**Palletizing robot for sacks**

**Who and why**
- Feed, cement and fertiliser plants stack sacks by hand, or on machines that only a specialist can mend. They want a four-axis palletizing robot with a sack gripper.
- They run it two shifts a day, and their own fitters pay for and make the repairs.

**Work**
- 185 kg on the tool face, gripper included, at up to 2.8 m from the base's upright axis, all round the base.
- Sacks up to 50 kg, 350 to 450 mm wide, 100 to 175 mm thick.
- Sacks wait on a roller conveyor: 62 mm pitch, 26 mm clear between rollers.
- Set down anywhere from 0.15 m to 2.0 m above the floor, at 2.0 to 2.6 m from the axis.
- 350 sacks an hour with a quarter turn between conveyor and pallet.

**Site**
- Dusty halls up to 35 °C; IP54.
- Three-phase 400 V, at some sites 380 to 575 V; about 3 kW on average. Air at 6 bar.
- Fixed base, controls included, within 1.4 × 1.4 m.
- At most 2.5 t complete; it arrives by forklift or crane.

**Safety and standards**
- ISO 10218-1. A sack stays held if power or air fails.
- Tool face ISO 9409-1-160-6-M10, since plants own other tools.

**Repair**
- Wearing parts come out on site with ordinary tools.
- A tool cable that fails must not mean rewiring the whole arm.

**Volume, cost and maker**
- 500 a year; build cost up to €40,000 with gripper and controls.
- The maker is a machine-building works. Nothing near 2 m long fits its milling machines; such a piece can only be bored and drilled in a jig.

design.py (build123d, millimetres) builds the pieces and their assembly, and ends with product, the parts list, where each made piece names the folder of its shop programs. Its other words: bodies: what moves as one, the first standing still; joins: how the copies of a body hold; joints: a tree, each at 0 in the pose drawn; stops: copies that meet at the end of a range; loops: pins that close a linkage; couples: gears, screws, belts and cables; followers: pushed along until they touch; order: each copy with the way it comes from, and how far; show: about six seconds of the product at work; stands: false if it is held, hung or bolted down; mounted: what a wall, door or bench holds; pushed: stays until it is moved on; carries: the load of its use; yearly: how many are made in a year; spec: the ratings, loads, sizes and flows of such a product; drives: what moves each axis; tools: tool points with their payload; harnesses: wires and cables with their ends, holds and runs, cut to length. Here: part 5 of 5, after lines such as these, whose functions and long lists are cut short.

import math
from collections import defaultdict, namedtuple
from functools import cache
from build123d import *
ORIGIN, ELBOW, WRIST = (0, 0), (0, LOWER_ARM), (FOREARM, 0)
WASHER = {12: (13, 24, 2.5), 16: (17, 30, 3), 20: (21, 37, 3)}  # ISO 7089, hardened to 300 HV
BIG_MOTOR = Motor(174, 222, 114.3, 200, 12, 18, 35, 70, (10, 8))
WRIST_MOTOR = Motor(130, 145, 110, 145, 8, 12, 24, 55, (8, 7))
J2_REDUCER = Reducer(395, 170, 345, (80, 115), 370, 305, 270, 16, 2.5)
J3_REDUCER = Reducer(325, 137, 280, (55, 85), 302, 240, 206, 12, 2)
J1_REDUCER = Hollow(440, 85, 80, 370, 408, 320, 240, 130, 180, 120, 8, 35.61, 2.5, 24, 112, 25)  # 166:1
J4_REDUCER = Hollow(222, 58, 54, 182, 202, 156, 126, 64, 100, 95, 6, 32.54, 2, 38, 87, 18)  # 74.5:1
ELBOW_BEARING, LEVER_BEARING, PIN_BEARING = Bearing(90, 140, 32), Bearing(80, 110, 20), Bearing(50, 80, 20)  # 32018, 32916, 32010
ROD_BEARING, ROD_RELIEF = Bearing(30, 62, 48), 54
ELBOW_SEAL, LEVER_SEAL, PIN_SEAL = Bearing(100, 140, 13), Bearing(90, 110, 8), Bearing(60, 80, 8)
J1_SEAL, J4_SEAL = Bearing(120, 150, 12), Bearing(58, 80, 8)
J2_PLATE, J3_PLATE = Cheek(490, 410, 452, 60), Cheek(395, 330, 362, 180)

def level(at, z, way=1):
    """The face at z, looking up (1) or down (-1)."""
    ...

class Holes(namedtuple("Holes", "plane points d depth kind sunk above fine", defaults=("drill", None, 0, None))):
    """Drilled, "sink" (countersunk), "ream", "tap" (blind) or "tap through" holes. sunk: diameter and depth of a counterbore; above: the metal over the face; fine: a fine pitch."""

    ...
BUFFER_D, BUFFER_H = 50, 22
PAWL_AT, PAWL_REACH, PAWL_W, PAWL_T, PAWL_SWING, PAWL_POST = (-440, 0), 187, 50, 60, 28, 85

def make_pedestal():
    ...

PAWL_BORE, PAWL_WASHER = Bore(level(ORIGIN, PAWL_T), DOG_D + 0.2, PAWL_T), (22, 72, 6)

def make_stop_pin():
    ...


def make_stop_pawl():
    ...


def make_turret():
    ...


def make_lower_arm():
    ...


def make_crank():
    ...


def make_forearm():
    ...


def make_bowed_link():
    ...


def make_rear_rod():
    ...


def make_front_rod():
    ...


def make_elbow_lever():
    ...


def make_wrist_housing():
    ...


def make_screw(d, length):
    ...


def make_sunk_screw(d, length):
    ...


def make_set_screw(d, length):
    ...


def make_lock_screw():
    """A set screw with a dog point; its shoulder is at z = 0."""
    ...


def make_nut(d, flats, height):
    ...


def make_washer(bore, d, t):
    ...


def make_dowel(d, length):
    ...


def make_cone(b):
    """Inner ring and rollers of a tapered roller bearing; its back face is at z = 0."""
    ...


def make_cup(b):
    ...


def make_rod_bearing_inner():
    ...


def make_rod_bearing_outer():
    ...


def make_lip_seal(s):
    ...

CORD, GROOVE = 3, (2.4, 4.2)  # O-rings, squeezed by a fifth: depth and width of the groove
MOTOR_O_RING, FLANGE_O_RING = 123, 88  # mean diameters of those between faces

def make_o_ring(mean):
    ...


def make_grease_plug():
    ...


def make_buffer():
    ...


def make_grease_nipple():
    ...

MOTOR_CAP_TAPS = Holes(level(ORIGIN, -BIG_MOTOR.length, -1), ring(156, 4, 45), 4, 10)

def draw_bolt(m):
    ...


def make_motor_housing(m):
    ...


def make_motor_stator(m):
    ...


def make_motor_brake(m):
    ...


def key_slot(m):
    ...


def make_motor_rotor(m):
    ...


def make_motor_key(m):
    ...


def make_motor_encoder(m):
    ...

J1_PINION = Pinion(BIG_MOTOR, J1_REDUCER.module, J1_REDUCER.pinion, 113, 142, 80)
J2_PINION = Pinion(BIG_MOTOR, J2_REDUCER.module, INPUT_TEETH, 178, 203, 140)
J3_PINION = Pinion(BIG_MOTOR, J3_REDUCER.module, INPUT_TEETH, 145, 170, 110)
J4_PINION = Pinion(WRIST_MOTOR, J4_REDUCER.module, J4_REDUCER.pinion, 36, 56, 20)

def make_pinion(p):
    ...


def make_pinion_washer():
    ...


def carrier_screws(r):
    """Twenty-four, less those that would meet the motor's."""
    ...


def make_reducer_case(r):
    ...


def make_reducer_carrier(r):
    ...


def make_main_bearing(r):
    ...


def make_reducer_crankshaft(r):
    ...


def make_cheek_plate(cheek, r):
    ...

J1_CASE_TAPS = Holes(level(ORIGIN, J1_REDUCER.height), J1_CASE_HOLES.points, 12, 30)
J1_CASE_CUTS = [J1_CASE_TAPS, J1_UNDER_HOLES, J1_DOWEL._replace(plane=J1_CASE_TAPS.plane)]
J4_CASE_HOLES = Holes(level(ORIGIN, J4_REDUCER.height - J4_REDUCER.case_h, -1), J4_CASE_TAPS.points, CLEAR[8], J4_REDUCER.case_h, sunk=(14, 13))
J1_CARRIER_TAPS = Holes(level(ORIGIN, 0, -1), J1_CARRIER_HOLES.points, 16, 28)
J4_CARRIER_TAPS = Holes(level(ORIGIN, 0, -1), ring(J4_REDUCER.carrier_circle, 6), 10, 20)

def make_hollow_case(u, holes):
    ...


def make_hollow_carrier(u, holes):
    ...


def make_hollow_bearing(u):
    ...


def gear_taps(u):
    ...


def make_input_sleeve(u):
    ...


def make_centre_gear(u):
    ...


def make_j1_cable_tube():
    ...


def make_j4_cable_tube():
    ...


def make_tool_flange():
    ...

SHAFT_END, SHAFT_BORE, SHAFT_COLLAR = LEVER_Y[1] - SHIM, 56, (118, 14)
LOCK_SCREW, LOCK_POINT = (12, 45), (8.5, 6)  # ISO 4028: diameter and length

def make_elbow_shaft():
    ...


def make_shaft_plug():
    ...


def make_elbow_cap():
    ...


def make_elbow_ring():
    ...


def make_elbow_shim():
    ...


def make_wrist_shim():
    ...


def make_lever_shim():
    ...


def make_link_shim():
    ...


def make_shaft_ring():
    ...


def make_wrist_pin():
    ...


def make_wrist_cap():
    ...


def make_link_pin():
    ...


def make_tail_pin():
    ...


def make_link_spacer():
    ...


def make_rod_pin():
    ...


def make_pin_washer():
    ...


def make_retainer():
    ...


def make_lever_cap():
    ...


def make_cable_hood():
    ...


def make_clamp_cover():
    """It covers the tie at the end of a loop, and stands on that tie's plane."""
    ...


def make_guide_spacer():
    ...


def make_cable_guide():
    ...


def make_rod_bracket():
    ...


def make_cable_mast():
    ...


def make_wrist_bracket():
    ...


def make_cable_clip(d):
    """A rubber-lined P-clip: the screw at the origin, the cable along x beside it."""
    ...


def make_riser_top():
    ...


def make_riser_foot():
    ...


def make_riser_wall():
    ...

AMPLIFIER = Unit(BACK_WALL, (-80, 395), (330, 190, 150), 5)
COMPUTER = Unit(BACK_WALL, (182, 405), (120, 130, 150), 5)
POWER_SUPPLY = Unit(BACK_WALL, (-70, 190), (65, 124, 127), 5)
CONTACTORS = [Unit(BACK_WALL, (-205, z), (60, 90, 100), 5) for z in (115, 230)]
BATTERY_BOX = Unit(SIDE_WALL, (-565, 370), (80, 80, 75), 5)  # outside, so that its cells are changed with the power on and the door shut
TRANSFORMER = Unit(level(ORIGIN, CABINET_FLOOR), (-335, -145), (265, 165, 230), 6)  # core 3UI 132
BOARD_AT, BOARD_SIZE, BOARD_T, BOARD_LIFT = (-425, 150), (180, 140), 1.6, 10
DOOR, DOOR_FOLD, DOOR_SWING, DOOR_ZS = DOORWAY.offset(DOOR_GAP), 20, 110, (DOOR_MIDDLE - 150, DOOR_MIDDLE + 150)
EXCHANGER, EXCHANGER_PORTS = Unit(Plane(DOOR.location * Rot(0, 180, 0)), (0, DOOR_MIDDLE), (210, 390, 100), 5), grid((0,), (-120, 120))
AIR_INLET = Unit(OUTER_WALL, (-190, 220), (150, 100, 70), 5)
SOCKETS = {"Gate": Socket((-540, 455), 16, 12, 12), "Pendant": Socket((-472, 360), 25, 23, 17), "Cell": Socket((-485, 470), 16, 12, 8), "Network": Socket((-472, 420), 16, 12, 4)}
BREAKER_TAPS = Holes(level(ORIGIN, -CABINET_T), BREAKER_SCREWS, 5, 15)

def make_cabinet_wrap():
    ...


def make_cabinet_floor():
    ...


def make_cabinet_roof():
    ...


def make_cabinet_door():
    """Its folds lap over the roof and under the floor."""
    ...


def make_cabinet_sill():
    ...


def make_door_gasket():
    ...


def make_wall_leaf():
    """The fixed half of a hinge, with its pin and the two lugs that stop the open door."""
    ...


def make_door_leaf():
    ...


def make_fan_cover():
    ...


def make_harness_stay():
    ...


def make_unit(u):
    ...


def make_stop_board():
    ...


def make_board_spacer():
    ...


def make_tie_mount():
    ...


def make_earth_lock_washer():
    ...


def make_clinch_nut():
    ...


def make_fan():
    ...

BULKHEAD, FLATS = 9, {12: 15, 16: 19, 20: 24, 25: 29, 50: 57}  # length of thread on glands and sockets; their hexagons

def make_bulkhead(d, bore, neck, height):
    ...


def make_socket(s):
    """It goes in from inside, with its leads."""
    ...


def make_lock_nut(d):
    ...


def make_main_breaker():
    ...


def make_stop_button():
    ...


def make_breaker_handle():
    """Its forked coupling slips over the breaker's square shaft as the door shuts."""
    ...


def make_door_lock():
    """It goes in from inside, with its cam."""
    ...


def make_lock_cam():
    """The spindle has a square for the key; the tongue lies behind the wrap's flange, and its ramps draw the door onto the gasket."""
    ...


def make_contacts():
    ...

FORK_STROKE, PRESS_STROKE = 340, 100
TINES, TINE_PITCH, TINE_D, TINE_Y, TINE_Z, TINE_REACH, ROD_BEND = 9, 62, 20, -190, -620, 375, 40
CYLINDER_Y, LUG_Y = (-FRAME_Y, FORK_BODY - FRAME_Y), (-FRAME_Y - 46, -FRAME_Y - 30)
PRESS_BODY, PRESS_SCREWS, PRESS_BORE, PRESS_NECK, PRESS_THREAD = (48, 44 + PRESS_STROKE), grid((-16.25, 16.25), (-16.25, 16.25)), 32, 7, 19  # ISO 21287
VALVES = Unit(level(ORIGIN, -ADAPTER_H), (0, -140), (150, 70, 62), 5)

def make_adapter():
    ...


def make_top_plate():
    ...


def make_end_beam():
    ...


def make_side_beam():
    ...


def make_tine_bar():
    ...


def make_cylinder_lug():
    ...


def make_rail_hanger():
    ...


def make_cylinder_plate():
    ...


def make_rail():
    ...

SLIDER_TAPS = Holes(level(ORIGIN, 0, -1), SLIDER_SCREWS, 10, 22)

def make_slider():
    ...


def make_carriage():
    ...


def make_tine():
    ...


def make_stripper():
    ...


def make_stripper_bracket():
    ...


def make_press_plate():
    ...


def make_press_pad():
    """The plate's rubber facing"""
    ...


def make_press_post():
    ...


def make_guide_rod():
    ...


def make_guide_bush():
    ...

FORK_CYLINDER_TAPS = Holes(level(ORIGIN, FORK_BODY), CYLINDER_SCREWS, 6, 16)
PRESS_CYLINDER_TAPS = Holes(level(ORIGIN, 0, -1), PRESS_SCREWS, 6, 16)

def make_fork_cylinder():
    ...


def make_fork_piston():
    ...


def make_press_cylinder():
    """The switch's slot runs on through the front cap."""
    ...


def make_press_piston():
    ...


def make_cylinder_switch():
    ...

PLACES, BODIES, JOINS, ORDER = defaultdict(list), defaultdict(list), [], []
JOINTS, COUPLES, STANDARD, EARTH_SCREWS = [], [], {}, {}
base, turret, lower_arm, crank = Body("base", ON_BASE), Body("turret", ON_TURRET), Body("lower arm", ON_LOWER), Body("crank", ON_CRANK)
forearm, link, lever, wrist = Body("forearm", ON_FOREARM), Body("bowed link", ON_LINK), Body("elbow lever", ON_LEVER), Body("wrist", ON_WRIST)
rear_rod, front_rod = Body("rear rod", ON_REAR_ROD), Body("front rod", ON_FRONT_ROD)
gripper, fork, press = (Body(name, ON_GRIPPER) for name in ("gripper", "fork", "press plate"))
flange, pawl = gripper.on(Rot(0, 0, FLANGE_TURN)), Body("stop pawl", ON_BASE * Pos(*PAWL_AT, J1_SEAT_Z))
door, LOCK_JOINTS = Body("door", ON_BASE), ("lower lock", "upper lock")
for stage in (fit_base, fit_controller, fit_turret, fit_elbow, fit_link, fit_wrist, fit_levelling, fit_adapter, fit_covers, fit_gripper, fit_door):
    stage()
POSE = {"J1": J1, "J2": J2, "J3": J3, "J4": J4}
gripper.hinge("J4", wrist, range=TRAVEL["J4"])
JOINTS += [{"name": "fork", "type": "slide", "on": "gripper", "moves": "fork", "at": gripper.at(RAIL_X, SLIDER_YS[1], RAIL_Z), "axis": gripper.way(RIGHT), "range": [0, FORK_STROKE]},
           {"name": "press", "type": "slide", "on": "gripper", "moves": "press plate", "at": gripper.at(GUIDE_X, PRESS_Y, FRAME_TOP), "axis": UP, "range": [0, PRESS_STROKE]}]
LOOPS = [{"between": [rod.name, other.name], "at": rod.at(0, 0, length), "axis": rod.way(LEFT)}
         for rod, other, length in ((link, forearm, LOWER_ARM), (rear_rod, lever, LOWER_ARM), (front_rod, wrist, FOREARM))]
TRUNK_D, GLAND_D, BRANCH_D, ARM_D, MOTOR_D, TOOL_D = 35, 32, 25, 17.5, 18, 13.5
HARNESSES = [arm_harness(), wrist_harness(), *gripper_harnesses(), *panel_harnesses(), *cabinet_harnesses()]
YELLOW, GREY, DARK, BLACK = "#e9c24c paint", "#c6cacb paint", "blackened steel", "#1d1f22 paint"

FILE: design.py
MADE = {
    ("ductile iron", YELLOW): ["Turret", "Lower arm", "Crank", "J2 cheek plate", "J3 cheek plate"],
    ("aluminium A356", YELLOW): ["Forearm", "Bowed link", "Elbow lever", "Rear rod", "Front rod", "Wrist housing", "Cable hood"],
    ("ductile iron", GREY): ["Pedestal"],
    ("mild steel S235", GREY): ["Riser top", "Riser foot", "Riser wall", "Cabinet floor"],
    ("steel DC01", GREY): ["Cabinet wrap", "Cabinet roof", "Cabinet sill", "Cabinet door", "Fan cover", "Harness stay"],
    ("steel DC01", YELLOW): ["Cable guide", "Cable mast", "Rod bracket", "Wrist bracket", "Clamp cover"],
    ("alloy steel 42CrMo4", "steel"): ["J1 pinion", "J2 pinion", "J3 pinion", "J4 pinion", "J1 centre gear", "J4 centre gear"],
    ("alloy steel 42CrMo4", DARK): ["Elbow shaft", "Wrist pin", "Link pin", "Tail pin", "Rod pin", "Stop pin"],
    ("steel C45", DARK): ["J1 cable tube", "J4 cable tube", "Shaft ring", "Pin washer", "Pinion washer", "Elbow cap", "Elbow ring", "Wrist cap", "Lever cap", "Retainer"],
    ("structural steel S355", DARK): ["Stop pawl"],
    ("steel C45", "zinc steel"): ["Tool flange", "Guide spacer", "Link spacer"],
    ("aluminium 6061-T6", "aluminium"): ["Adapter", "Top plate", "End beam", "Side beam", "Rail hanger", "Carriage", "Cylinder plate", "Cylinder lug", "Press plate", "Press post"],
    ("stainless steel 304", "stainless steel"): ["Tine bar", "Tine", "Stripper", "Stripper bracket", "Elbow shim", "Wrist shim", "Lever shim", "Link shim"],
    ("rubber NBR", "grey rubber"): ["Press pad"],
    ("foam", "black rubber"): ["Door gasket"],
    ("hardened shaft steel", DARK): ["Rail"],
    ("hardened shaft steel", "steel"): ["Guide rod"],
    ("FR4", "green"): ["Stop board"],
}


def bought(name, finish, grams, *threads, material="steel"):
    return {"bought": name, "finish": finish, "material": material, "grams": grams, "threads": [t for some in threads for t in some]}


def thread(holes, male=False):
    return [{"male": male, "d": holes.d, "pitch": holes.pitch(), "from": list(a.position), "to": list(b.position)} for a, b in zip(holes.places(), holes.places(-holes.depth))]


def stud(d, top, length, male=True, pitch=None):
    return thread(Holes(level(ORIGIN, top), [ORIGIN], d, length, fine=pitch), male)


def motor_parts(size, m, name, grams):
    parts = (("housing", BLACK, 0.27), ("stator", "copper", 0.38), ("rotor", "steel", 0.22), ("brake", "steel", 0.11), ("encoder", "#c8283c plastic", 0.02))
    pieces = {f"{size} motor {part}": bought(name, finish, round(share * grams)) for part, finish, share in parts}
    pieces[f"{size} motor rotor"]["threads"] = stud(draw_bolt(m), m.reach, 26, False)
    pieces[f"{size} motor housing"]["threads"] = thread(MOTOR_CAP_TAPS) if m is BIG_MOTOR else []
    return pieces | {f"{size} motor key": bought(f"parallel key DIN 6885 A {m.key[0]}x{m.key[1]}x{key_slot(m).length}", "steel", round(grams / 1300))}


def o_ring(name, bore):
    return {f"{name} O-ring": bought(f"O-ring {bore} x {CORD} NBR", "black rubber", round(bore / 36), material="rubber NBR")}


def bulkhead(piece, name, d, grams, finish="nickel", material="brass"):
    return {piece: bought(name, finish, grams, stud(d, 0, BULKHEAD, pitch=1.5), material=material),
            f"{piece} nut": bought(f"lock nut M{d} x 1.5", "nickel", round(d * d / 80 + 1), stud(d, 4, 4, False, 1.5), material="brass")}


def shoulder_parts(axis, r, name, grams):
    return {f"{axis} reducer case": bought(name, DARK, 0.34 * grams), f"{axis} main bearing": bought(name, "steel", 0.03 * grams),
            f"{axis} reducer carrier": bought(name, "steel", 0.51 * grams, thread(Holes(level(ORIGIN, 0, -1), carrier_screws(r), r.screw, 30))),
            f"{axis} reducer crankshaft": bought(name, "steel", 0.03 * grams), **o_ring(axis, r.pilot - 5)}


def hollow_parts(axis, u, name, grams, case_taps, carrier_taps, finish):
    return {f"{axis} reducer case": bought(name, finish, 0.42 * grams, case_taps), f"{axis} main bearing": bought(name, "steel", 0.03 * grams),
            f"{axis} reducer carrier": bought(name, DARK, 0.42 * grams, carrier_taps), f"{axis} reducer input": bought(name, "steel", 0.1 * grams, thread(gear_taps(u))), **o_ring(axis, u.pilot - 5)}


def sized(b):
    return f"{b.bore}x{b.d}x{b.width}"


FORK_CYLINDER, PRESS_CYLINDER = f"air cylinder ISO 15552, bore 40, stroke {FORK_STROKE}, with adjustable cushions and two 24 V switches", f"compact air cylinder ISO 21287, bore {PRESS_BORE}, stroke {PRESS_STROKE}, with a 24 V switch"
ROD_UNIT, STOP_BUTTON = f"sealed double-row tapered roller bearing {sized(ROD_BEARING)}", "emergency stop button 22 mm, two break contacts, 24 V 3 A"
DOOR_HINGE, DOOR_LOCK = f"screw-on corner hinge 60, with a stop at {DOOR_SWING} degrees", "quarter-turn cabinet lock M20 x 1.5, square 8, with seal and friction spring"
PIECES = {
    **{name: {"folder": name.lower().replace(" ", "_"), "material": material, "finish": finish} for (material, finish), names in MADE.items() for name in names},
    **motor_parts("Main", BIG_MOTOR, "AC servo motor 400 V 5.5 kW, 38 N m at 17 A, 100 N m peak, 4000 rpm, with oil seal, 24 V brake and absolute encoder", 37000),
    **motor_parts("Wrist", WRIST_MOTOR, "AC servo motor 400 V 2.3 kW, 8 N m at 5.5 A, 20 N m peak, 4000 rpm, with oil seal, 24 V brake and absolute encoder", 11000),
    **hollow_parts("J1", J1_REDUCER, "hollow cycloidal reducer RV-320C, 35.61:1", 79500, thread(J1_CASE_TAPS), thread(J1_CARRIER_TAPS), GREY),
    **shoulder_parts("J2", J2_REDUCER, "cycloidal reducer RV-700N, 171:1", 102000),
    **shoulder_parts("J3", J3_REDUCER, "cycloidal reducer RV-500N, 171:1", 57000),
    **hollow_parts("J4", J4_REDUCER, "hollow cycloidal reducer RV-50C, 32.54:1", 14600, [], thread(J4_CARRIER_TAPS), GREY),
    **{f"{kind} bearing {part}": bought(f"tapered roller bearing {code}, {sized(b)}", "steel", round(grams * share))
       for kind, code, b, grams in (("Elbow", 32018, ELBOW_BEARING, 1750), ("Lever", 32916, LEVER_BEARING, 560), ("Pin", 32010, PIN_BEARING, 380)) for part, share in (("cup", 0.35), ("cone", 0.65))},
    "Rod bearing outer": bought(ROD_UNIT, "steel", 350), "Rod bearing inner": bought(ROD_UNIT, "steel", 280),
    **{f"{kind} seal": bought(f"rotary shaft seal {sized(s)} NBR", "black rubber", round(s.d * s.width / 22), material="rubber NBR")
       for kind, s in (("Elbow", ELBOW_SEAL), ("Lever", LEVER_SEAL), ("Pin", PIN_SEAL), ("J1 tube", J1_SEAL), ("J4 tube", J4_SEAL))},
    "Buffer": bought(f"rubber stop buffer {BUFFER_D} x {BUFFER_H}, stud M10", "black rubber", 75, stud(10, 0, 14), material="rubber NR"),
    "Servo amplifier": bought("four-axis servo amplifier 400 V, 3 x 80 A and 1 x 20 A peak, with two safe-torque-off inputs, brake and valve outputs on a supply of their own, stirring fan, "
                              "and a gasketed push-through heat sink with braking resistor", "aluminium", 14000, material="aluminium"),
    "Main computer": bought("robot main computer with I/O, 24 V 40 W", "yellow plastic", 2200, material="ABS"),
    "Power supply": bought("power supply 400 V to 24 V 20 A, 95%, with three outputs fused at 10 A", "aluminium", 1100, material="aluminium"),
    "Contactor": bought("safety contactor, four poles, 400 V 32 A, with mirror contact, coil 24 V 6 W", "grey plastic", 600, material="PA6"),
    "Battery box": bought("gasketed encoder battery box with a screw-on lid, four alkaline D cells, 6 V, and a 0.5 A fuse", "black plastic", 700, material="ABS"),
    "Transformer": bought("three-phase autotransformer, 380 to 575 V in, 400 V out, 10 kVA", "dark grey paint", 36000),
    "Fan": bought("axial fan 119 x 38, 24 V 6 W, IP54, with a sheathed lead", "black plastic", 300, material="PA6"),
    "Main breaker": bought("main circuit breaker, three poles, 16 A, with a shaft for a door handle", "black plastic", 700, thread(BREAKER_TAPS), material="PA6"),
    "Stop button": bought(STOP_BUTTON, "red plastic", 30, material="PA6"), "Stop contacts": bought(STOP_BUTTON, "black plastic", 50, material="PA6"),
    **bulkhead("Breaker handle", "door-coupling rotary handle M20 x 1.5, for a padlock, which holds the door shut while the breaker is on", 20, 120, "red plastic", "PA6"),
    **bulkhead("Door lock", DOOR_LOCK, 20, 30), "Lock cam": bought(DOOR_LOCK, "zinc steel", 50),
    "Wall leaf": bought(DOOR_HINGE, "zinc steel", 170), "Door leaf": bought(DOOR_HINGE, "zinc steel", 130),
    "Heat exchanger": bought("air-to-air cabinet heat exchanger 10 W/K, IP54, gasketed, with two fans 24 V 12 W in all", GREY, 4500, material="aluminium"),
    "Air inlet": bought("air inlet unit G1/4: lockable hand valve, filter regulator, and two 3/2 dump valves in series with soft start, 24 V 1.8 W each", "#b9bec2 plastic", 1400, material="aluminium"),
    "Board spacer": bought("hexagon spacer M3 x 10, male and female", "brass", 2, stud(3, 0, 5), stud(3, BOARD_LIFT, 7, False), material="brass"),
    **bulkhead("Harness gland", "split EMC cable gland M50 x 1.5 with an insert for twelve cables, which earths their screens", 50, 280),
    **bulkhead("Fan gland", "cable gland M12 x 1.5 for cables of 3 to 6", 12, 14), **bulkhead("Mains gland", "cable gland M20 x 1.5 for cables of 6 to 12", 20, 40),
    **{piece: entry for name, s in SOCKETS.items()
       for piece, entry in bulkhead(f"{name} socket", f"rear-mounting panel socket M{s.size}, {s.poles} poles, with leads, thread M{s.d} x 1.5", s.d, 2 * s.size).items()},
    **o_ring("Face", MOTOR_O_RING - CORD), **o_ring("Flange", FLANGE_O_RING - CORD), **o_ring("Tube", J1_REDUCER.bore - 5),
    "Tie mount": bought("self-adhesive cable tie mount 28 x 28", "white plastic", 2, material="PA6"),
    "Grease plug": bought("screw plug M6 with sealing collar", "zinc steel", 4, stud(6, 0, 10)),
    "Grease nipple": bought("grease nipple DIN 71412 A M6", "zinc steel", 3, stud(6, 0, 6)),
    "Cable clip": bought(f"rubber-lined P-clip {MOTOR_D}", "zinc steel", 14), "Trunk clip": bought(f"rubber-lined P-clip {BRANCH_D}", "zinc steel", 18),
    "Valve terminal": bought("valve terminal, two 5/3 valves 24 V 1 W, centre exhausted, with piloted non-return valves and hand vent buttons at their outlets, "
                             "a pressure switch, throttles and sensor inputs", "#b9bec2 plastic", 900, material="aluminium"),
    "Fork cylinder": bought(FORK_CYLINDER, "aluminium", 1700, thread(FORK_CYLINDER_TAPS), material="aluminium"),
    "Fork piston": bought(FORK_CYLINDER, "chrome", 900, stud(12, CYLINDER_Y[1] - LUG_Y[1] + 24, 24, pitch=1.25)),
    "Press cylinder": bought(PRESS_CYLINDER, "aluminium", 440, thread(PRESS_CYLINDER_TAPS), material="aluminium"),
    "Press piston": bought(PRESS_CYLINDER, "chrome", 190, stud(10, PRESS_BODY[1] + PRESS_NECK + PRESS_THREAD, PRESS_THREAD, pitch=1.25)),
    "Cylinder switch": bought(FORK_CYLINDER, "black plastic", 10, material="PA6"), "Press switch": bought(PRESS_CYLINDER, "black plastic", 10, material="PA6"),
    "Slider": bought("self-aligning linear ball bearing block for a shaft of 30, with double wipers, C 8.3 kN", "aluminium", 900, thread(SLIDER_TAPS)),
    "Guide bush": bought("flanged linear ball bearing LMF20LUU", "steel", 260),
    "Earth lock washer": bought("serrated lock washer DIN 6798 A 5.3, under the earth lug", "zinc steel", 0.3),

    "Earth screw": {"bought": "ISO4762 M5x8"}, "Clinch nut": {"bought": "CLINCH M5"}, "Fan nut": {"bought": "ISO4032 M4"}, "Clamp nut": {"bought": "ISO4032 M4"},
    "Set screw": {"bought": "ISO4026 M6x20", "finish": DARK}, "Rod nut": {"bought": "ISO4035 M12x1.25"}, "Tool dowel": {"bought": "ISO2338 10x24"}, "Turret dowel": {"bought": "ISO2338 12x24"},
    "Elbow lock screw": bought("set screw with dog point ISO 4028 M12 x 45", DARK, 30, stud(LOCK_SCREW[0], LOCK_SCREW[1] - LOCK_POINT[1], LOCK_SCREW[1] - LOCK_POINT[1])),
    "Pawl washer": bought("extra large washer ISO 7094, 22 x 72 x 6", DARK, 174), "Shaft plug": bought(f"end cover seal {SHAFT_BORE} x 8 NBR", "black rubber", 15, material="rubber NBR"),
    **STANDARD,
}

if __name__ == "__main__":
    assembly = Compound(children=[
        PLACES["Riser foot"][0] * make_riser_foot(),  # Riser foot-1
        *[at * make_riser_wall() for at in PLACES["Riser wall"]],  # Riser wall
        PLACES["Riser top"][0] * make_riser_top(),  # Riser top-1
        PLACES["Pedestal"][0] * make_pedestal(),  # Pedestal-1
        *[at * make_earth_lock_washer() for at in PLACES["Earth lock washer"]],  # Earth lock washer
        *[at * make_screw(5, 8) for at in PLACES["Earth screw"]],  # Earth screw
        PLACES["J1 cable tube"][0] * make_j1_cable_tube(),  # J1 cable tube-1
        PLACES["Tube O-ring"][0] * make_o_ring(J1_REDUCER.bore - GROOVE[0]),  # Tube O-ring-1
        *[at * make_stop_pin() for at in PLACES["Stop pin"]],  # Stop pin
        PLACES["Stop pawl"][0] * make_stop_pawl(),  # Stop pawl-1
        PLACES["Pawl washer"][0] * make_washer(*PAWL_WASHER),  # Pawl washer-1
        PLACES["J1 reducer case"][0] * make_hollow_case(J1_REDUCER, J1_CASE_CUTS),  # J1 reducer case-1
        PLACES["J1 reducer carrier"][0] * make_hollow_carrier(J1_REDUCER, J1_CARRIER_TAPS),  # J1 reducer carrier-1
        PLACES["J1 reducer input"][0] * make_input_sleeve(J1_REDUCER),  # J1 reducer input-1
        *[at * make_hollow_bearing(J1_REDUCER) for at in PLACES["J1 main bearing"]],  # J1 main bearing
        PLACES["J1 O-ring"][0] * make_o_ring(J1_REDUCER.pilot - GROOVE[0]),  # J1 O-ring-1
        PLACES["J1 centre gear"][0] * make_centre_gear(J1_REDUCER),  # J1 centre gear-1
        PLACES["Turret dowel"][0] * make_dowel(12, 24),  # Turret dowel-1
        PLACES["Turret"][0] * make_turret(),  # Turret-1
        PLACES["Cabinet wrap"][0] * make_cabinet_wrap(),  # Cabinet wrap-1
        *[at * make_clinch_nut() for at in PLACES["Clinch nut"]],  # Clinch nut
        PLACES["Cabinet floor"][0] * make_cabinet_floor(),  # Cabinet floor-1
        PLACES["Cabinet roof"][0] * make_cabinet_roof(),  # Cabinet roof-1
        *[at * make_cabinet_sill() for at in PLACES["Cabinet sill"]],  # Cabinet sill
        PLACES["Harness gland"][0] * make_bulkhead(50, GLAND_D, 54, 32),  # Harness gland-1
        PLACES["Harness gland nut"][0] * make_lock_nut(50),  # Harness gland nut-1
        *[at * make_bulkhead(12, 4, 14, 18) for at in PLACES["Fan gland"]],  # Fan gland
        *[at * make_lock_nut(12) for at in PLACES["Fan gland nut"]],  # Fan gland nut
        PLACES["Mains gland"][0] * make_bulkhead(20, 10, 22, 25),  # Mains gland-1
        PLACES["Mains gland nut"][0] * make_lock_nut(20),  # Mains gland nut-1
        PLACES["Gate socket"][0] * make_socket(SOCKETS["Gate"]),  # Gate socket-1
        PLACES["Gate socket nut"][0] * make_lock_nut(SOCKETS["Gate"].d),  # Gate socket nut-1
        PLACES["Pendant socket"][0] * make_socket(SOCKETS["Pendant"]),  # Pendant socket-1
        PLACES["Pendant socket nut"][0] * make_lock_nut(SOCKETS["Pendant"].d),  # Pendant socket nut-1
        PLACES["Cell socket"][0] * make_socket(SOCKETS["Cell"]),  # Cell socket-1
        PLACES["Cell socket nut"][0] * make_lock_nut(SOCKETS["Cell"].d),  # Cell socket nut-1
        PLACES["Network socket"][0] * make_socket(SOCKETS["Network"]),  # Network socket-1
        PLACES["Network socket nut"][0] * make_lock_nut(SOCKETS["Network"].d),  # Network socket nut-1
        PLACES["Transformer"][0] * make_unit(TRANSFORMER),  # Transformer-1
        PLACES["Servo amplifier"][0] * make_unit(AMPLIFIER),  # Servo amplifier-1
        PLACES["Main computer"][0] * make_unit(COMPUTER),  # Main computer-1
        PLACES["Power supply"][0] * make_unit(POWER_SUPPLY),  # Power supply-1
        *[at * make_unit(CONTACTORS[0]) for at in PLACES["Contactor"]],  # Contactor
        PLACES["Battery box"][0] * make_unit(BATTERY_BOX),  # Battery box-1
        *[at * make_tie_mount() for at in PLACES["Tie mount"]],  # Tie mount
        *[at * make_board_spacer() for at in PLACES["Board spacer"]],  # Board spacer
        PLACES["Stop board"][0] * make_stop_board(),  # Stop board-1
        PLACES["Main breaker"][0] * make_main_breaker(),  # Main breaker-1
        PLACES["Stop button"][0] * make_stop_button(),  # Stop button-1
        PLACES["Stop contacts"][0] * make_contacts(),  # Stop contacts-1
        PLACES["Air inlet"][0] * make_unit(AIR_INLET),  # Air inlet-1
        PLACES["Fan cover"][0] * make_fan_cover(),  # Fan cover-1
        *[at * make_fan() for at in PLACES["Fan"]],  # Fan
        *[at * make_nut(4, 7, 3.2) for at in PLACES["Fan nut"]],  # Fan nut
        PLACES["Harness stay"][0] * make_harness_stay(),  # Harness stay-1
        PLACES["J1 tube seal"][0] * make_lip_seal(J1_SEAL),  # J1 tube seal-1
        *[at * make_motor_housing(BIG_MOTOR) for at in PLACES["Main motor housing"]],  # Main motor housing
        *[at * make_motor_stator(BIG_MOTOR) for at in PLACES["Main motor stator"]],  # Main motor stator
        *[at * make_motor_brake(BIG_MOTOR) for at in PLACES["Main motor brake"]],  # Main motor brake
        *[at * make_motor_encoder(BIG_MOTOR) for at in PLACES["Main motor encoder"]],  # Main motor encoder
        *[at * make_motor_rotor(BIG_MOTOR) for at in PLACES["Main motor rotor"]],  # Main motor rotor
        *[at * make_o_ring(MOTOR_O_RING) for at in PLACES["Face O-ring"]],  # Face O-ring
        *[at * make_motor_key(BIG_MOTOR) for at in PLACES["Main motor key"]],  # Main motor key
        PLACES["J1 pinion"][0] * make_pinion(J1_PINION),  # J1 pinion-1
        PLACES["Cable mast"][0] * make_cable_mast(),  # Cable mast-1
        *[at * make_buffer() for at in PLACES["Buffer"]],  # Buffer
        *[at * make_guide_spacer() for at in PLACES["Guide spacer"]],  # Guide spacer
        PLACES["Cable guide"][0] * make_cable_guide(),  # Cable guide-1
        PLACES["Cable clip"][0] * make_cable_clip(MOTOR_D),  # Cable clip-1
        PLACES["Trunk clip"][0] * make_cable_clip(BRANCH_D),  # Trunk clip-1
        PLACES["Lower arm"][0] * make_lower_arm(),  # Lower arm-1
        PLACES["J2 reducer case"][0] * make_reducer_case(J2_REDUCER),  # J2 reducer case-1
        PLACES["J2 reducer carrier"][0] * make_reducer_carrier(J2_REDUCER),  # J2 reducer carrier-1
        *[at * make_main_bearing(J2_REDUCER) for at in PLACES["J2 main bearing"]],  # J2 main bearing
        *[at * make_reducer_crankshaft(J2_REDUCER) for at in PLACES["J2 reducer crankshaft"]],  # J2 reducer crankshaft
        PLACES["J2 O-ring"][0] * make_o_ring(J2_REDUCER.pilot - GROOVE[0]),  # J2 O-ring-1
        PLACES["J2 cheek plate"][0] * make_cheek_plate(J2_PLATE, J2_REDUCER),  # J2 cheek plate-1
        PLACES["J2 pinion"][0] * make_pinion(J2_PINION),  # J2 pinion-1
        PLACES["Crank"][0] * make_crank(),  # Crank-1
        PLACES["J3 reducer case"][0] * make_reducer_case(J3_REDUCER),  # J3 reducer case-1
        PLACES["J3 reducer carrier"][0] * make_reducer_carrier(J3_REDUCER),  # J3 reducer carrier-1
        *[at * make_main_bearing(J3_REDUCER) for at in PLACES["J3 main bearing"]],  # J3 main bearing
        *[at * make_reducer_crankshaft(J3_REDUCER) for at in PLACES["J3 reducer crankshaft"]],  # J3 reducer crankshaft
        PLACES["J3 O-ring"][0] * make_o_ring(J3_REDUCER.pilot - GROOVE[0]),  # J3 O-ring-1
        PLACES["J3 cheek plate"][0] * make_cheek_plate(J3_PLATE, J3_REDUCER),  # J3 cheek plate-1
        PLACES["J3 pinion"][0] * make_pinion(J3_PINION),  # J3 pinion-1
        *[at * make_grease_nipple() for at in PLACES["Grease nipple"]],  # Grease nipple
        *[at * make_grease_plug() for at in PLACES["Grease plug"]],  # Grease plug
        PLACES["Forearm"][0] * make_forearm(),  # Forearm-1
        PLACES["Elbow shaft"][0] * make_elbow_shaft(),  # Elbow shaft-1
        *[at * make_lock_screw() for at in PLACES["Elbow lock screw"]],  # Elbow lock screw
        PLACES["Shaft plug"][0] * make_shaft_plug(),  # Shaft plug-1
        *[at * make_lip_seal(ELBOW_SEAL) for at in PLACES["Elbow seal"]],  # Elbow seal
        *[at * make_cup(ELBOW_BEARING) for at in PLACES["Elbow bearing cup"]],  # Elbow bearing cup
        *[at * make_cone(ELBOW_BEARING) for at in PLACES["Elbow bearing cone"]],  # Elbow bearing cone
        *[at * make_elbow_shim() for at in PLACES["Elbow shim"]],  # Elbow shim
        PLACES["Elbow cap"][0] * make_elbow_cap(),  # Elbow cap-1
        PLACES["Elbow ring"][0] * make_elbow_ring(),  # Elbow ring-1
        *[at * make_lip_seal(LEVER_SEAL) for at in PLACES["Lever seal"]],  # Lever seal
        PLACES["Bowed link"][0] * make_bowed_link(),  # Bowed link-1
        *[at * make_cup(PIN_BEARING) for at in PLACES["Pin bearing cup"]],  # Pin bearing cup
        *[at * make_cone(PIN_BEARING) for at in PLACES["Pin bearing cone"]],  # Pin bearing cone
        *[at * make_lip_seal(PIN_SEAL) for at in PLACES["Pin seal"]],  # Pin seal
        PLACES["Link pin"][0] * make_link_pin(),  # Link pin-1
        PLACES["Tail pin"][0] * make_tail_pin(),  # Tail pin-1
        *[at * make_link_shim() for at in PLACES["Link shim"]],  # Link shim
        *[at * make_link_spacer() for at in PLACES["Link spacer"]],  # Link spacer
        PLACES["J4 reducer case"][0] * make_hollow_case(J4_REDUCER, [J4_CASE_HOLES]),  # J4 reducer case-1
        PLACES["J4 reducer carrier"][0] * make_hollow_carrier(J4_REDUCER, J4_CARRIER_TAPS),  # J4 reducer carrier-1
        PLACES["J4 reducer input"][0] * make_input_sleeve(J4_REDUCER),  # J4 reducer input-1
        *[at * make_hollow_bearing(J4_REDUCER) for at in PLACES["J4 main bearing"]],  # J4 main bearing
        PLACES["J4 O-ring"][0] * make_o_ring(J4_REDUCER.pilot - GROOVE[0]),  # J4 O-ring-1
        PLACES["J4 centre gear"][0] * make_centre_gear(J4_REDUCER),  # J4 centre gear-1
        PLACES["Wrist housing"][0] * make_wrist_housing(),  # Wrist housing-1
        PLACES["Flange O-ring"][0] * make_o_ring(FLANGE_O_RING),  # Flange O-ring-1
        PLACES["Tool flange"][0] * make_tool_flange(),  # Tool flange-1
        PLACES["J4 cable tube"][0] * make_j4_cable_tube(),  # J4 cable tube-1
        PLACES["J4 tube seal"][0] * make_lip_seal(J4_SEAL),  # J4 tube seal-1
        PLACES["Wrist motor housing"][0] * make_motor_housing(WRIST_MOTOR),  # Wrist motor housing-1
        PLACES["Wrist motor stator"][0] * make_motor_stator(WRIST_MOTOR),  # Wrist motor stator-1
        PLACES["Wrist motor brake"][0] * make_motor_brake(WRIST_MOTOR),  # Wrist motor brake-1
        PLACES["Wrist motor encoder"][0] * make_motor_encoder(WRIST_MOTOR),  # Wrist motor encoder-1
        PLACES["Wrist motor rotor"][0] * make_motor_rotor(WRIST_MOTOR),  # Wrist motor rotor-1
        PLACES["Wrist motor key"][0] * make_motor_key(WRIST_MOTOR),  # Wrist motor key-1
        PLACES["J4 pinion"][0] * make_pinion(J4_PINION),  # J4 pinion-1
        PLACES["Pinion washer"][0] * make_pinion_washer(),  # Pinion washer-1
        PLACES["Wrist bracket"][0] * make_wrist_bracket(),  # Wrist bracket-1
        *[at * make_wrist_pin() for at in PLACES["Wrist pin"]],  # Wrist pin
        *[at * make_wrist_shim() for at in PLACES["Wrist shim"]],  # Wrist shim
        *[at * make_wrist_cap() for at in PLACES["Wrist cap"]],  # Wrist cap
        PLACES["Elbow lever"][0] * make_elbow_lever(),  # Elbow lever-1
        *[at * make_cup(LEVER_BEARING) for at in PLACES["Lever bearing cup"]],  # Lever bearing cup
        *[at * make_cone(LEVER_BEARING) for at in PLACES["Lever bearing cone"]],  # Lever bearing cone
        *[at * make_rod_bearing_outer() for at in PLACES["Rod bearing outer"]],  # Rod bearing outer
        *[at * make_rod_bearing_inner() for at in PLACES["Rod bearing inner"]],  # Rod bearing inner
        *[at * make_retainer() for at in PLACES["Retainer"]],  # Retainer
        PLACES["Lever shim"][0] * make_lever_shim(),  # Lever shim-1
        PLACES["Shaft ring"][0] * make_shaft_ring(),  # Shaft ring-1
        PLACES["Rear rod"][0] * make_rear_rod(),  # Rear rod-1
        *[at * make_rod_pin() for at in PLACES["Rod pin"]],  # Rod pin
        *[at * make_pin_washer() for at in PLACES["Pin washer"]],  # Pin washer
        *[at * make_set_screw(6, 20) for at in PLACES["Set screw"]],  # Set screw
        PLACES["Front rod"][0] * make_front_rod(),  # Front rod-1
        PLACES["Lever cap"][0] * make_lever_cap(),  # Lever cap-1
        *[at * make_rod_bracket() for at in PLACES["Rod bracket"]],  # Rod bracket
        PLACES["Adapter"][0] * make_adapter(),  # Adapter-1
        PLACES["Tool dowel"][0] * make_dowel(10, 24),  # Tool dowel-1
        PLACES["Cable hood"][0] * make_cable_hood(),  # Cable hood-1
        *[at * make_clamp_cover() for at in PLACES["Clamp cover"]],  # Clamp cover
        *[at * make_nut(4, 7, 3.2) for at in PLACES["Clamp nut"]],  # Clamp nut
        *[at * make_side_beam() for at in PLACES["Side beam"]],  # Side beam
        *[at * make_end_beam() for at in PLACES["End beam"]],  # End beam
        PLACES["Top plate"][0] * make_top_plate(),  # Top plate-1
        PLACES["Valve terminal"][0] * make_unit(VALVES),  # Valve terminal-1
        *[at * make_press_cylinder() for at in PLACES["Press cylinder"]],  # Press cylinder
        *[at * make_press_piston() for at in PLACES["Press piston"]],  # Press piston
        *[at * make_guide_bush() for at in PLACES["Guide bush"]],  # Guide bush
        PLACES["Press switch"][0] * make_cylinder_switch(),  # Press switch-1
        PLACES["Cylinder plate"][0] * make_cylinder_plate(),  # Cylinder plate-1
        PLACES["Fork cylinder"][0] * make_fork_cylinder(),  # Fork cylinder-1
        PLACES["Fork piston"][0] * make_fork_piston(),  # Fork piston-1
        *[at * make_cylinder_switch() for at in PLACES["Cylinder switch"]],  # Cylinder switch
        *[at * make_rail() for at in PLACES["Rail"]],  # Rail
        *[at * make_slider() for at in PLACES["Slider"]],  # Slider
        *[at * make_rail_hanger() for at in PLACES["Rail hanger"]],  # Rail hanger
        *[at * make_press_post() for at in PLACES["Press post"]],  # Press post
        *[at * make_guide_rod() for at in PLACES["Guide rod"]],  # Guide rod
        PLACES["Tine bar"][0] * make_tine_bar(),  # Tine bar-1
        *[at * make_tine() for at in PLACES["Tine"]],  # Tine
        PLACES["Carriage"][0] * make_carriage(),  # Carriage-1
        PLACES["Cylinder lug"][0] * make_cylinder_lug(),  # Cylinder lug-1
        PLACES["Rod nut"][0] * make_nut(12, 18, 6),  # Rod nut-1
        PLACES["Press plate"][0] * make_press_plate(),  # Press plate-1
        PLACES["Press pad"][0] * make_press_pad(),  # Press pad-1
        PLACES["Stripper"][0] * make_stripper(),  # Stripper-1
        *[at * make_stripper_bracket() for at in PLACES["Stripper bracket"]],  # Stripper bracket
        PLACES["Door gasket"][0] * make_door_gasket(),  # Door gasket-1
        PLACES["Cabinet door"][0] * make_cabinet_door(),  # Cabinet door-1
        PLACES["Heat exchanger"][0] * make_unit(EXCHANGER),  # Heat exchanger-1
        PLACES["Breaker handle"][0] * make_breaker_handle(),  # Breaker handle-1
        PLACES["Breaker handle nut"][0] * make_lock_nut(20),  # Breaker handle nut-1
        *[at * make_door_lock() for at in PLACES["Door lock"]],  # Door lock
        *[at * make_lock_cam() for at in PLACES["Lock cam"]],  # Lock cam
        *[at * make_lock_nut(20) for at in PLACES["Door lock nut"]],  # Door lock nut
        *[at * make_wall_leaf() for at in PLACES["Wall leaf"]],  # Wall leaf
        *[at * make_door_leaf() for at in PLACES["Door leaf"]],  # Door leaf
        *[at * make_washer(*WASHER[20]) for at in PLACES["Washer M20"]],  # Washer M20
        *[at * make_screw(20, 55) for at in PLACES["Screw M20x55"]],  # Screw M20x55
        *[at * make_screw(6, 16) for at in PLACES["Screw M6x16"]],  # Screw M6x16
        PLACES["Screw M20x30"][0] * make_screw(20, 30),  # Screw M20x30-1
        *[at * make_screw(8, 40) for at in PLACES["Screw M8x40"]],  # Screw M8x40
        *[at * make_washer(*WASHER[12]) for at in PLACES["Washer M12"]],  # Washer M12
        *[at * make_screw(12, 55) for at in PLACES["Screw M12x55"]],  # Screw M12x55
        *[at * make_screw(12, 80) for at in PLACES["Screw M12x80"]],  # Screw M12x80
        *[at * make_washer(*WASHER[16]) for at in PLACES["Washer M16"]],  # Washer M16
        *[at * make_screw(16, 75) for at in PLACES["Screw M16x75"]],  # Screw M16x75
        *[at * make_screw(6, 12) for at in PLACES["Screw M6x12"]],  # Screw M6x12
        *[at * make_screw(5, 10) for at in PLACES["Screw M5x10"]],  # Screw M5x10
        *[at * make_screw(3, 6) for at in PLACES["Screw M3x6"]],  # Screw M3x6
        *[at * make_screw(5, 16) for at in PLACES["Screw M5x16"]],  # Screw M5x16
        *[at * make_screw(4, 45) for at in PLACES["Screw M4x45"]],  # Screw M4x45
        *[at * make_screw(5, 8) for at in PLACES["Screw M5x8"]],  # Screw M5x8
        *[at * make_screw(10, 25) for at in PLACES["Screw M10x25"]],  # Screw M10x25
        PLACES["Screw M8x80"][0] * make_screw(8, 80),  # Screw M8x80-1
        *[at * make_screw(4, 25) for at in PLACES["Screw M4x25"]],  # Screw M4x25
        *[at * make_screw(12, 35) for at in PLACES["Screw M12x35"]],  # Screw M12x35
        *[at * make_screw(8, 12) for at in PLACES["Screw M8x12"]],  # Screw M8x12
        *[at * make_screw(8, 55) for at in PLACES["Screw M8x55"]],  # Screw M8x55
        PLACES["Screw M6x10"][0] * make_screw(6, 10),  # Screw M6x10-1
        PLACES["Screw M6x55"][0] * make_screw(6, 55),  # Screw M6x55-1
        *[at * make_screw(16, 40) for at in PLACES["Screw M16x40"]],  # Screw M16x40
        PLACES["Screw M8x140"][0] * make_screw(8, 140),  # Screw M8x140-1
        *[at * make_screw(12, 50) for at in PLACES["Screw M12x50"]],  # Screw M12x50
        *[at * make_screw(12, 40) for at in PLACES["Screw M12x40"]],  # Screw M12x40
        PLACES["Screw M8x110"][0] * make_screw(8, 110),  # Screw M8x110-1
        *[at * make_screw(6, 25) for at in PLACES["Screw M6x25"]],  # Screw M6x25
        *[at * make_screw(8, 25) for at in PLACES["Screw M8x25"]],  # Screw M8x25
        *[at * make_screw(8, 35) for at in PLACES["Screw M8x35"]],  # Screw M8x35
        *[at * make_screw(6, 30) for at in PLACES["Screw M6x30"]],  # Screw M6x30
        PLACES["Screw M6x20"][0] * make_screw(6, 20),  # Screw M6x20-1
        *[at * make_sunk_screw(5, 16) for at in PLACES["Sunk screw M5x16"]],  # Sunk screw M5x16
        *[at * make_sunk_screw(5, 20) for at in PLACES["Sunk screw M5x20"]],  # Sunk screw M5x20
        *[at * make_screw(10, 110) for at in PLACES["Screw M10x110"]],  # Screw M10x110
        *[at * make_screw(4, 10) for at in PLACES["Screw M4x10"]],  # Screw M4x10
        *[at * make_screw(8, 45) for at in PLACES["Screw M8x45"]],  # Screw M8x45
        *[at * make_screw(8, 30) for at in PLACES["Screw M8x30"]],  # Screw M8x30
        *[at * make_screw(5, 20) for at in PLACES["Screw M5x20"]],  # Screw M5x20
        *[at * make_screw(10, 30) for at in PLACES["Screw M10x30"]],  # Screw M10x30
        *[at * make_sunk_screw(8, 20) for at in PLACES["Sunk screw M8x20"]],  # Sunk screw M8x20
        *[at * make_screw(10, 140) for at in PLACES["Screw M10x140"]],  # Screw M10x140
    ])


def to(seconds, **angles):
    return {"move": {axis: value - POSE.get(axis, 0) for axis, value in angles.items()}, "seconds": seconds}


product = {
    "name": "Four-axis palletizing robot with sack gripper",
    "yearly": 500,
    "pieces": PIECES, "bodies": BODIES, "joins": JOINS, "joints": JOINTS, "loops": LOOPS, "couples": COUPLES, "order": ORDER, "harnesses": HARNESSES,
    "stops": [{"joint": joint, "at": at, "between": [f"{kind} piston-1", f"{kind} cylinder-1"]}
              for joint, kind, stroke in (("fork", "Fork", FORK_STROKE), ("press", "Press", PRESS_STROKE)) for at in (0, stroke)]
    + [{"joint": "stop pawl", "at": way * PAWL_SWING, "between": ["Stop pawl-1", f"Stop pin-{post}"]} for post, way in ((2, -1), (3, 1))]
    + [{"joint": "door", "at": DOOR_SWING, "between": ["Door leaf-1", "Wall leaf-1"]}],
    "followers": [{"joint": "stop pawl", "between": ["Stop pawl-1", "Stop pin-4"], "pushed": True}],
    # Each rating is the lesser of the reducer's and of motor x ratio x 0.85; the cylinders' are at 6 bar.
    # The parallelograms share out the arm's moment: with 185 kg on the flange, J2 holds 5.4 kN m at most (37 N m at its motor), and J3 3.2.
    # The controller fits J1's acceleration to the inertia, within the rated torque: 1 rad/s2 with 185 kg at full reach, 1.9 with a sack at 2.6 m.
    "drives": [{"joint": "J1", "by": ["Main motor stator-1", "Main motor rotor-1"], "rated": 3136, "peak": 7840, "speed": 140, "brake": True},
               {"joint": "J2", "by": ["Main motor stator-2", "Main motor rotor-2"], "rated": 5530, "peak": 14500, "speed": 140, "brake": True},
               {"joint": "J3", "by": ["Main motor stator-3", "Main motor rotor-3"], "rated": 4900, "peak": 12250, "speed": 140, "brake": True},
               {"joint": "J4", "by": ["Wrist motor stator-1", "Wrist motor rotor-1"], "rated": 490, "peak": 1225, "speed": 305, "brake": True},
               {"joint": "fork", "by": ["Fork cylinder-1", "Fork piston-1"], "rated": 630, "peak": 750, "speed": 500},
               {"joint": "press", "by": ["Press cylinder-1", "Press piston-1"], "rated": 830, "peak": 965, "speed": 400}],
    "tools": [{"on": "Tool flange-1", "at": gripper.at(0, 0, 0), "payload_kg": 185}],
    "carries": [{"on": [f"Tine-{k + 1}" for k in range(TINES)], "newtons": 500}],
    # Lift from the conveyor, swing over the pallet, set down, lift the plate, draw the fork, and come back for the next sack.
    "show": [to(0.9, J2=8, J3=-35), to(1.9, J1=-5, J2=35, J3=-15, J4=90), to(0.9, J2=62, J3=-42), to(0.4, press=PRESS_STROKE), to(0.8, fork=FORK_STROKE),
             to(0.9, J2=25, J3=-15), to(1.9, **POSE), to(0.8, fork=0), to(0.4, press=0)],
    "stands": False, "mounted": ["Riser foot-1"],  # by eight M24 floor anchors
    "spec": {"grams": (1600 + 380 + 55) * 1000, "volts": 400, "watts": 3000},
}
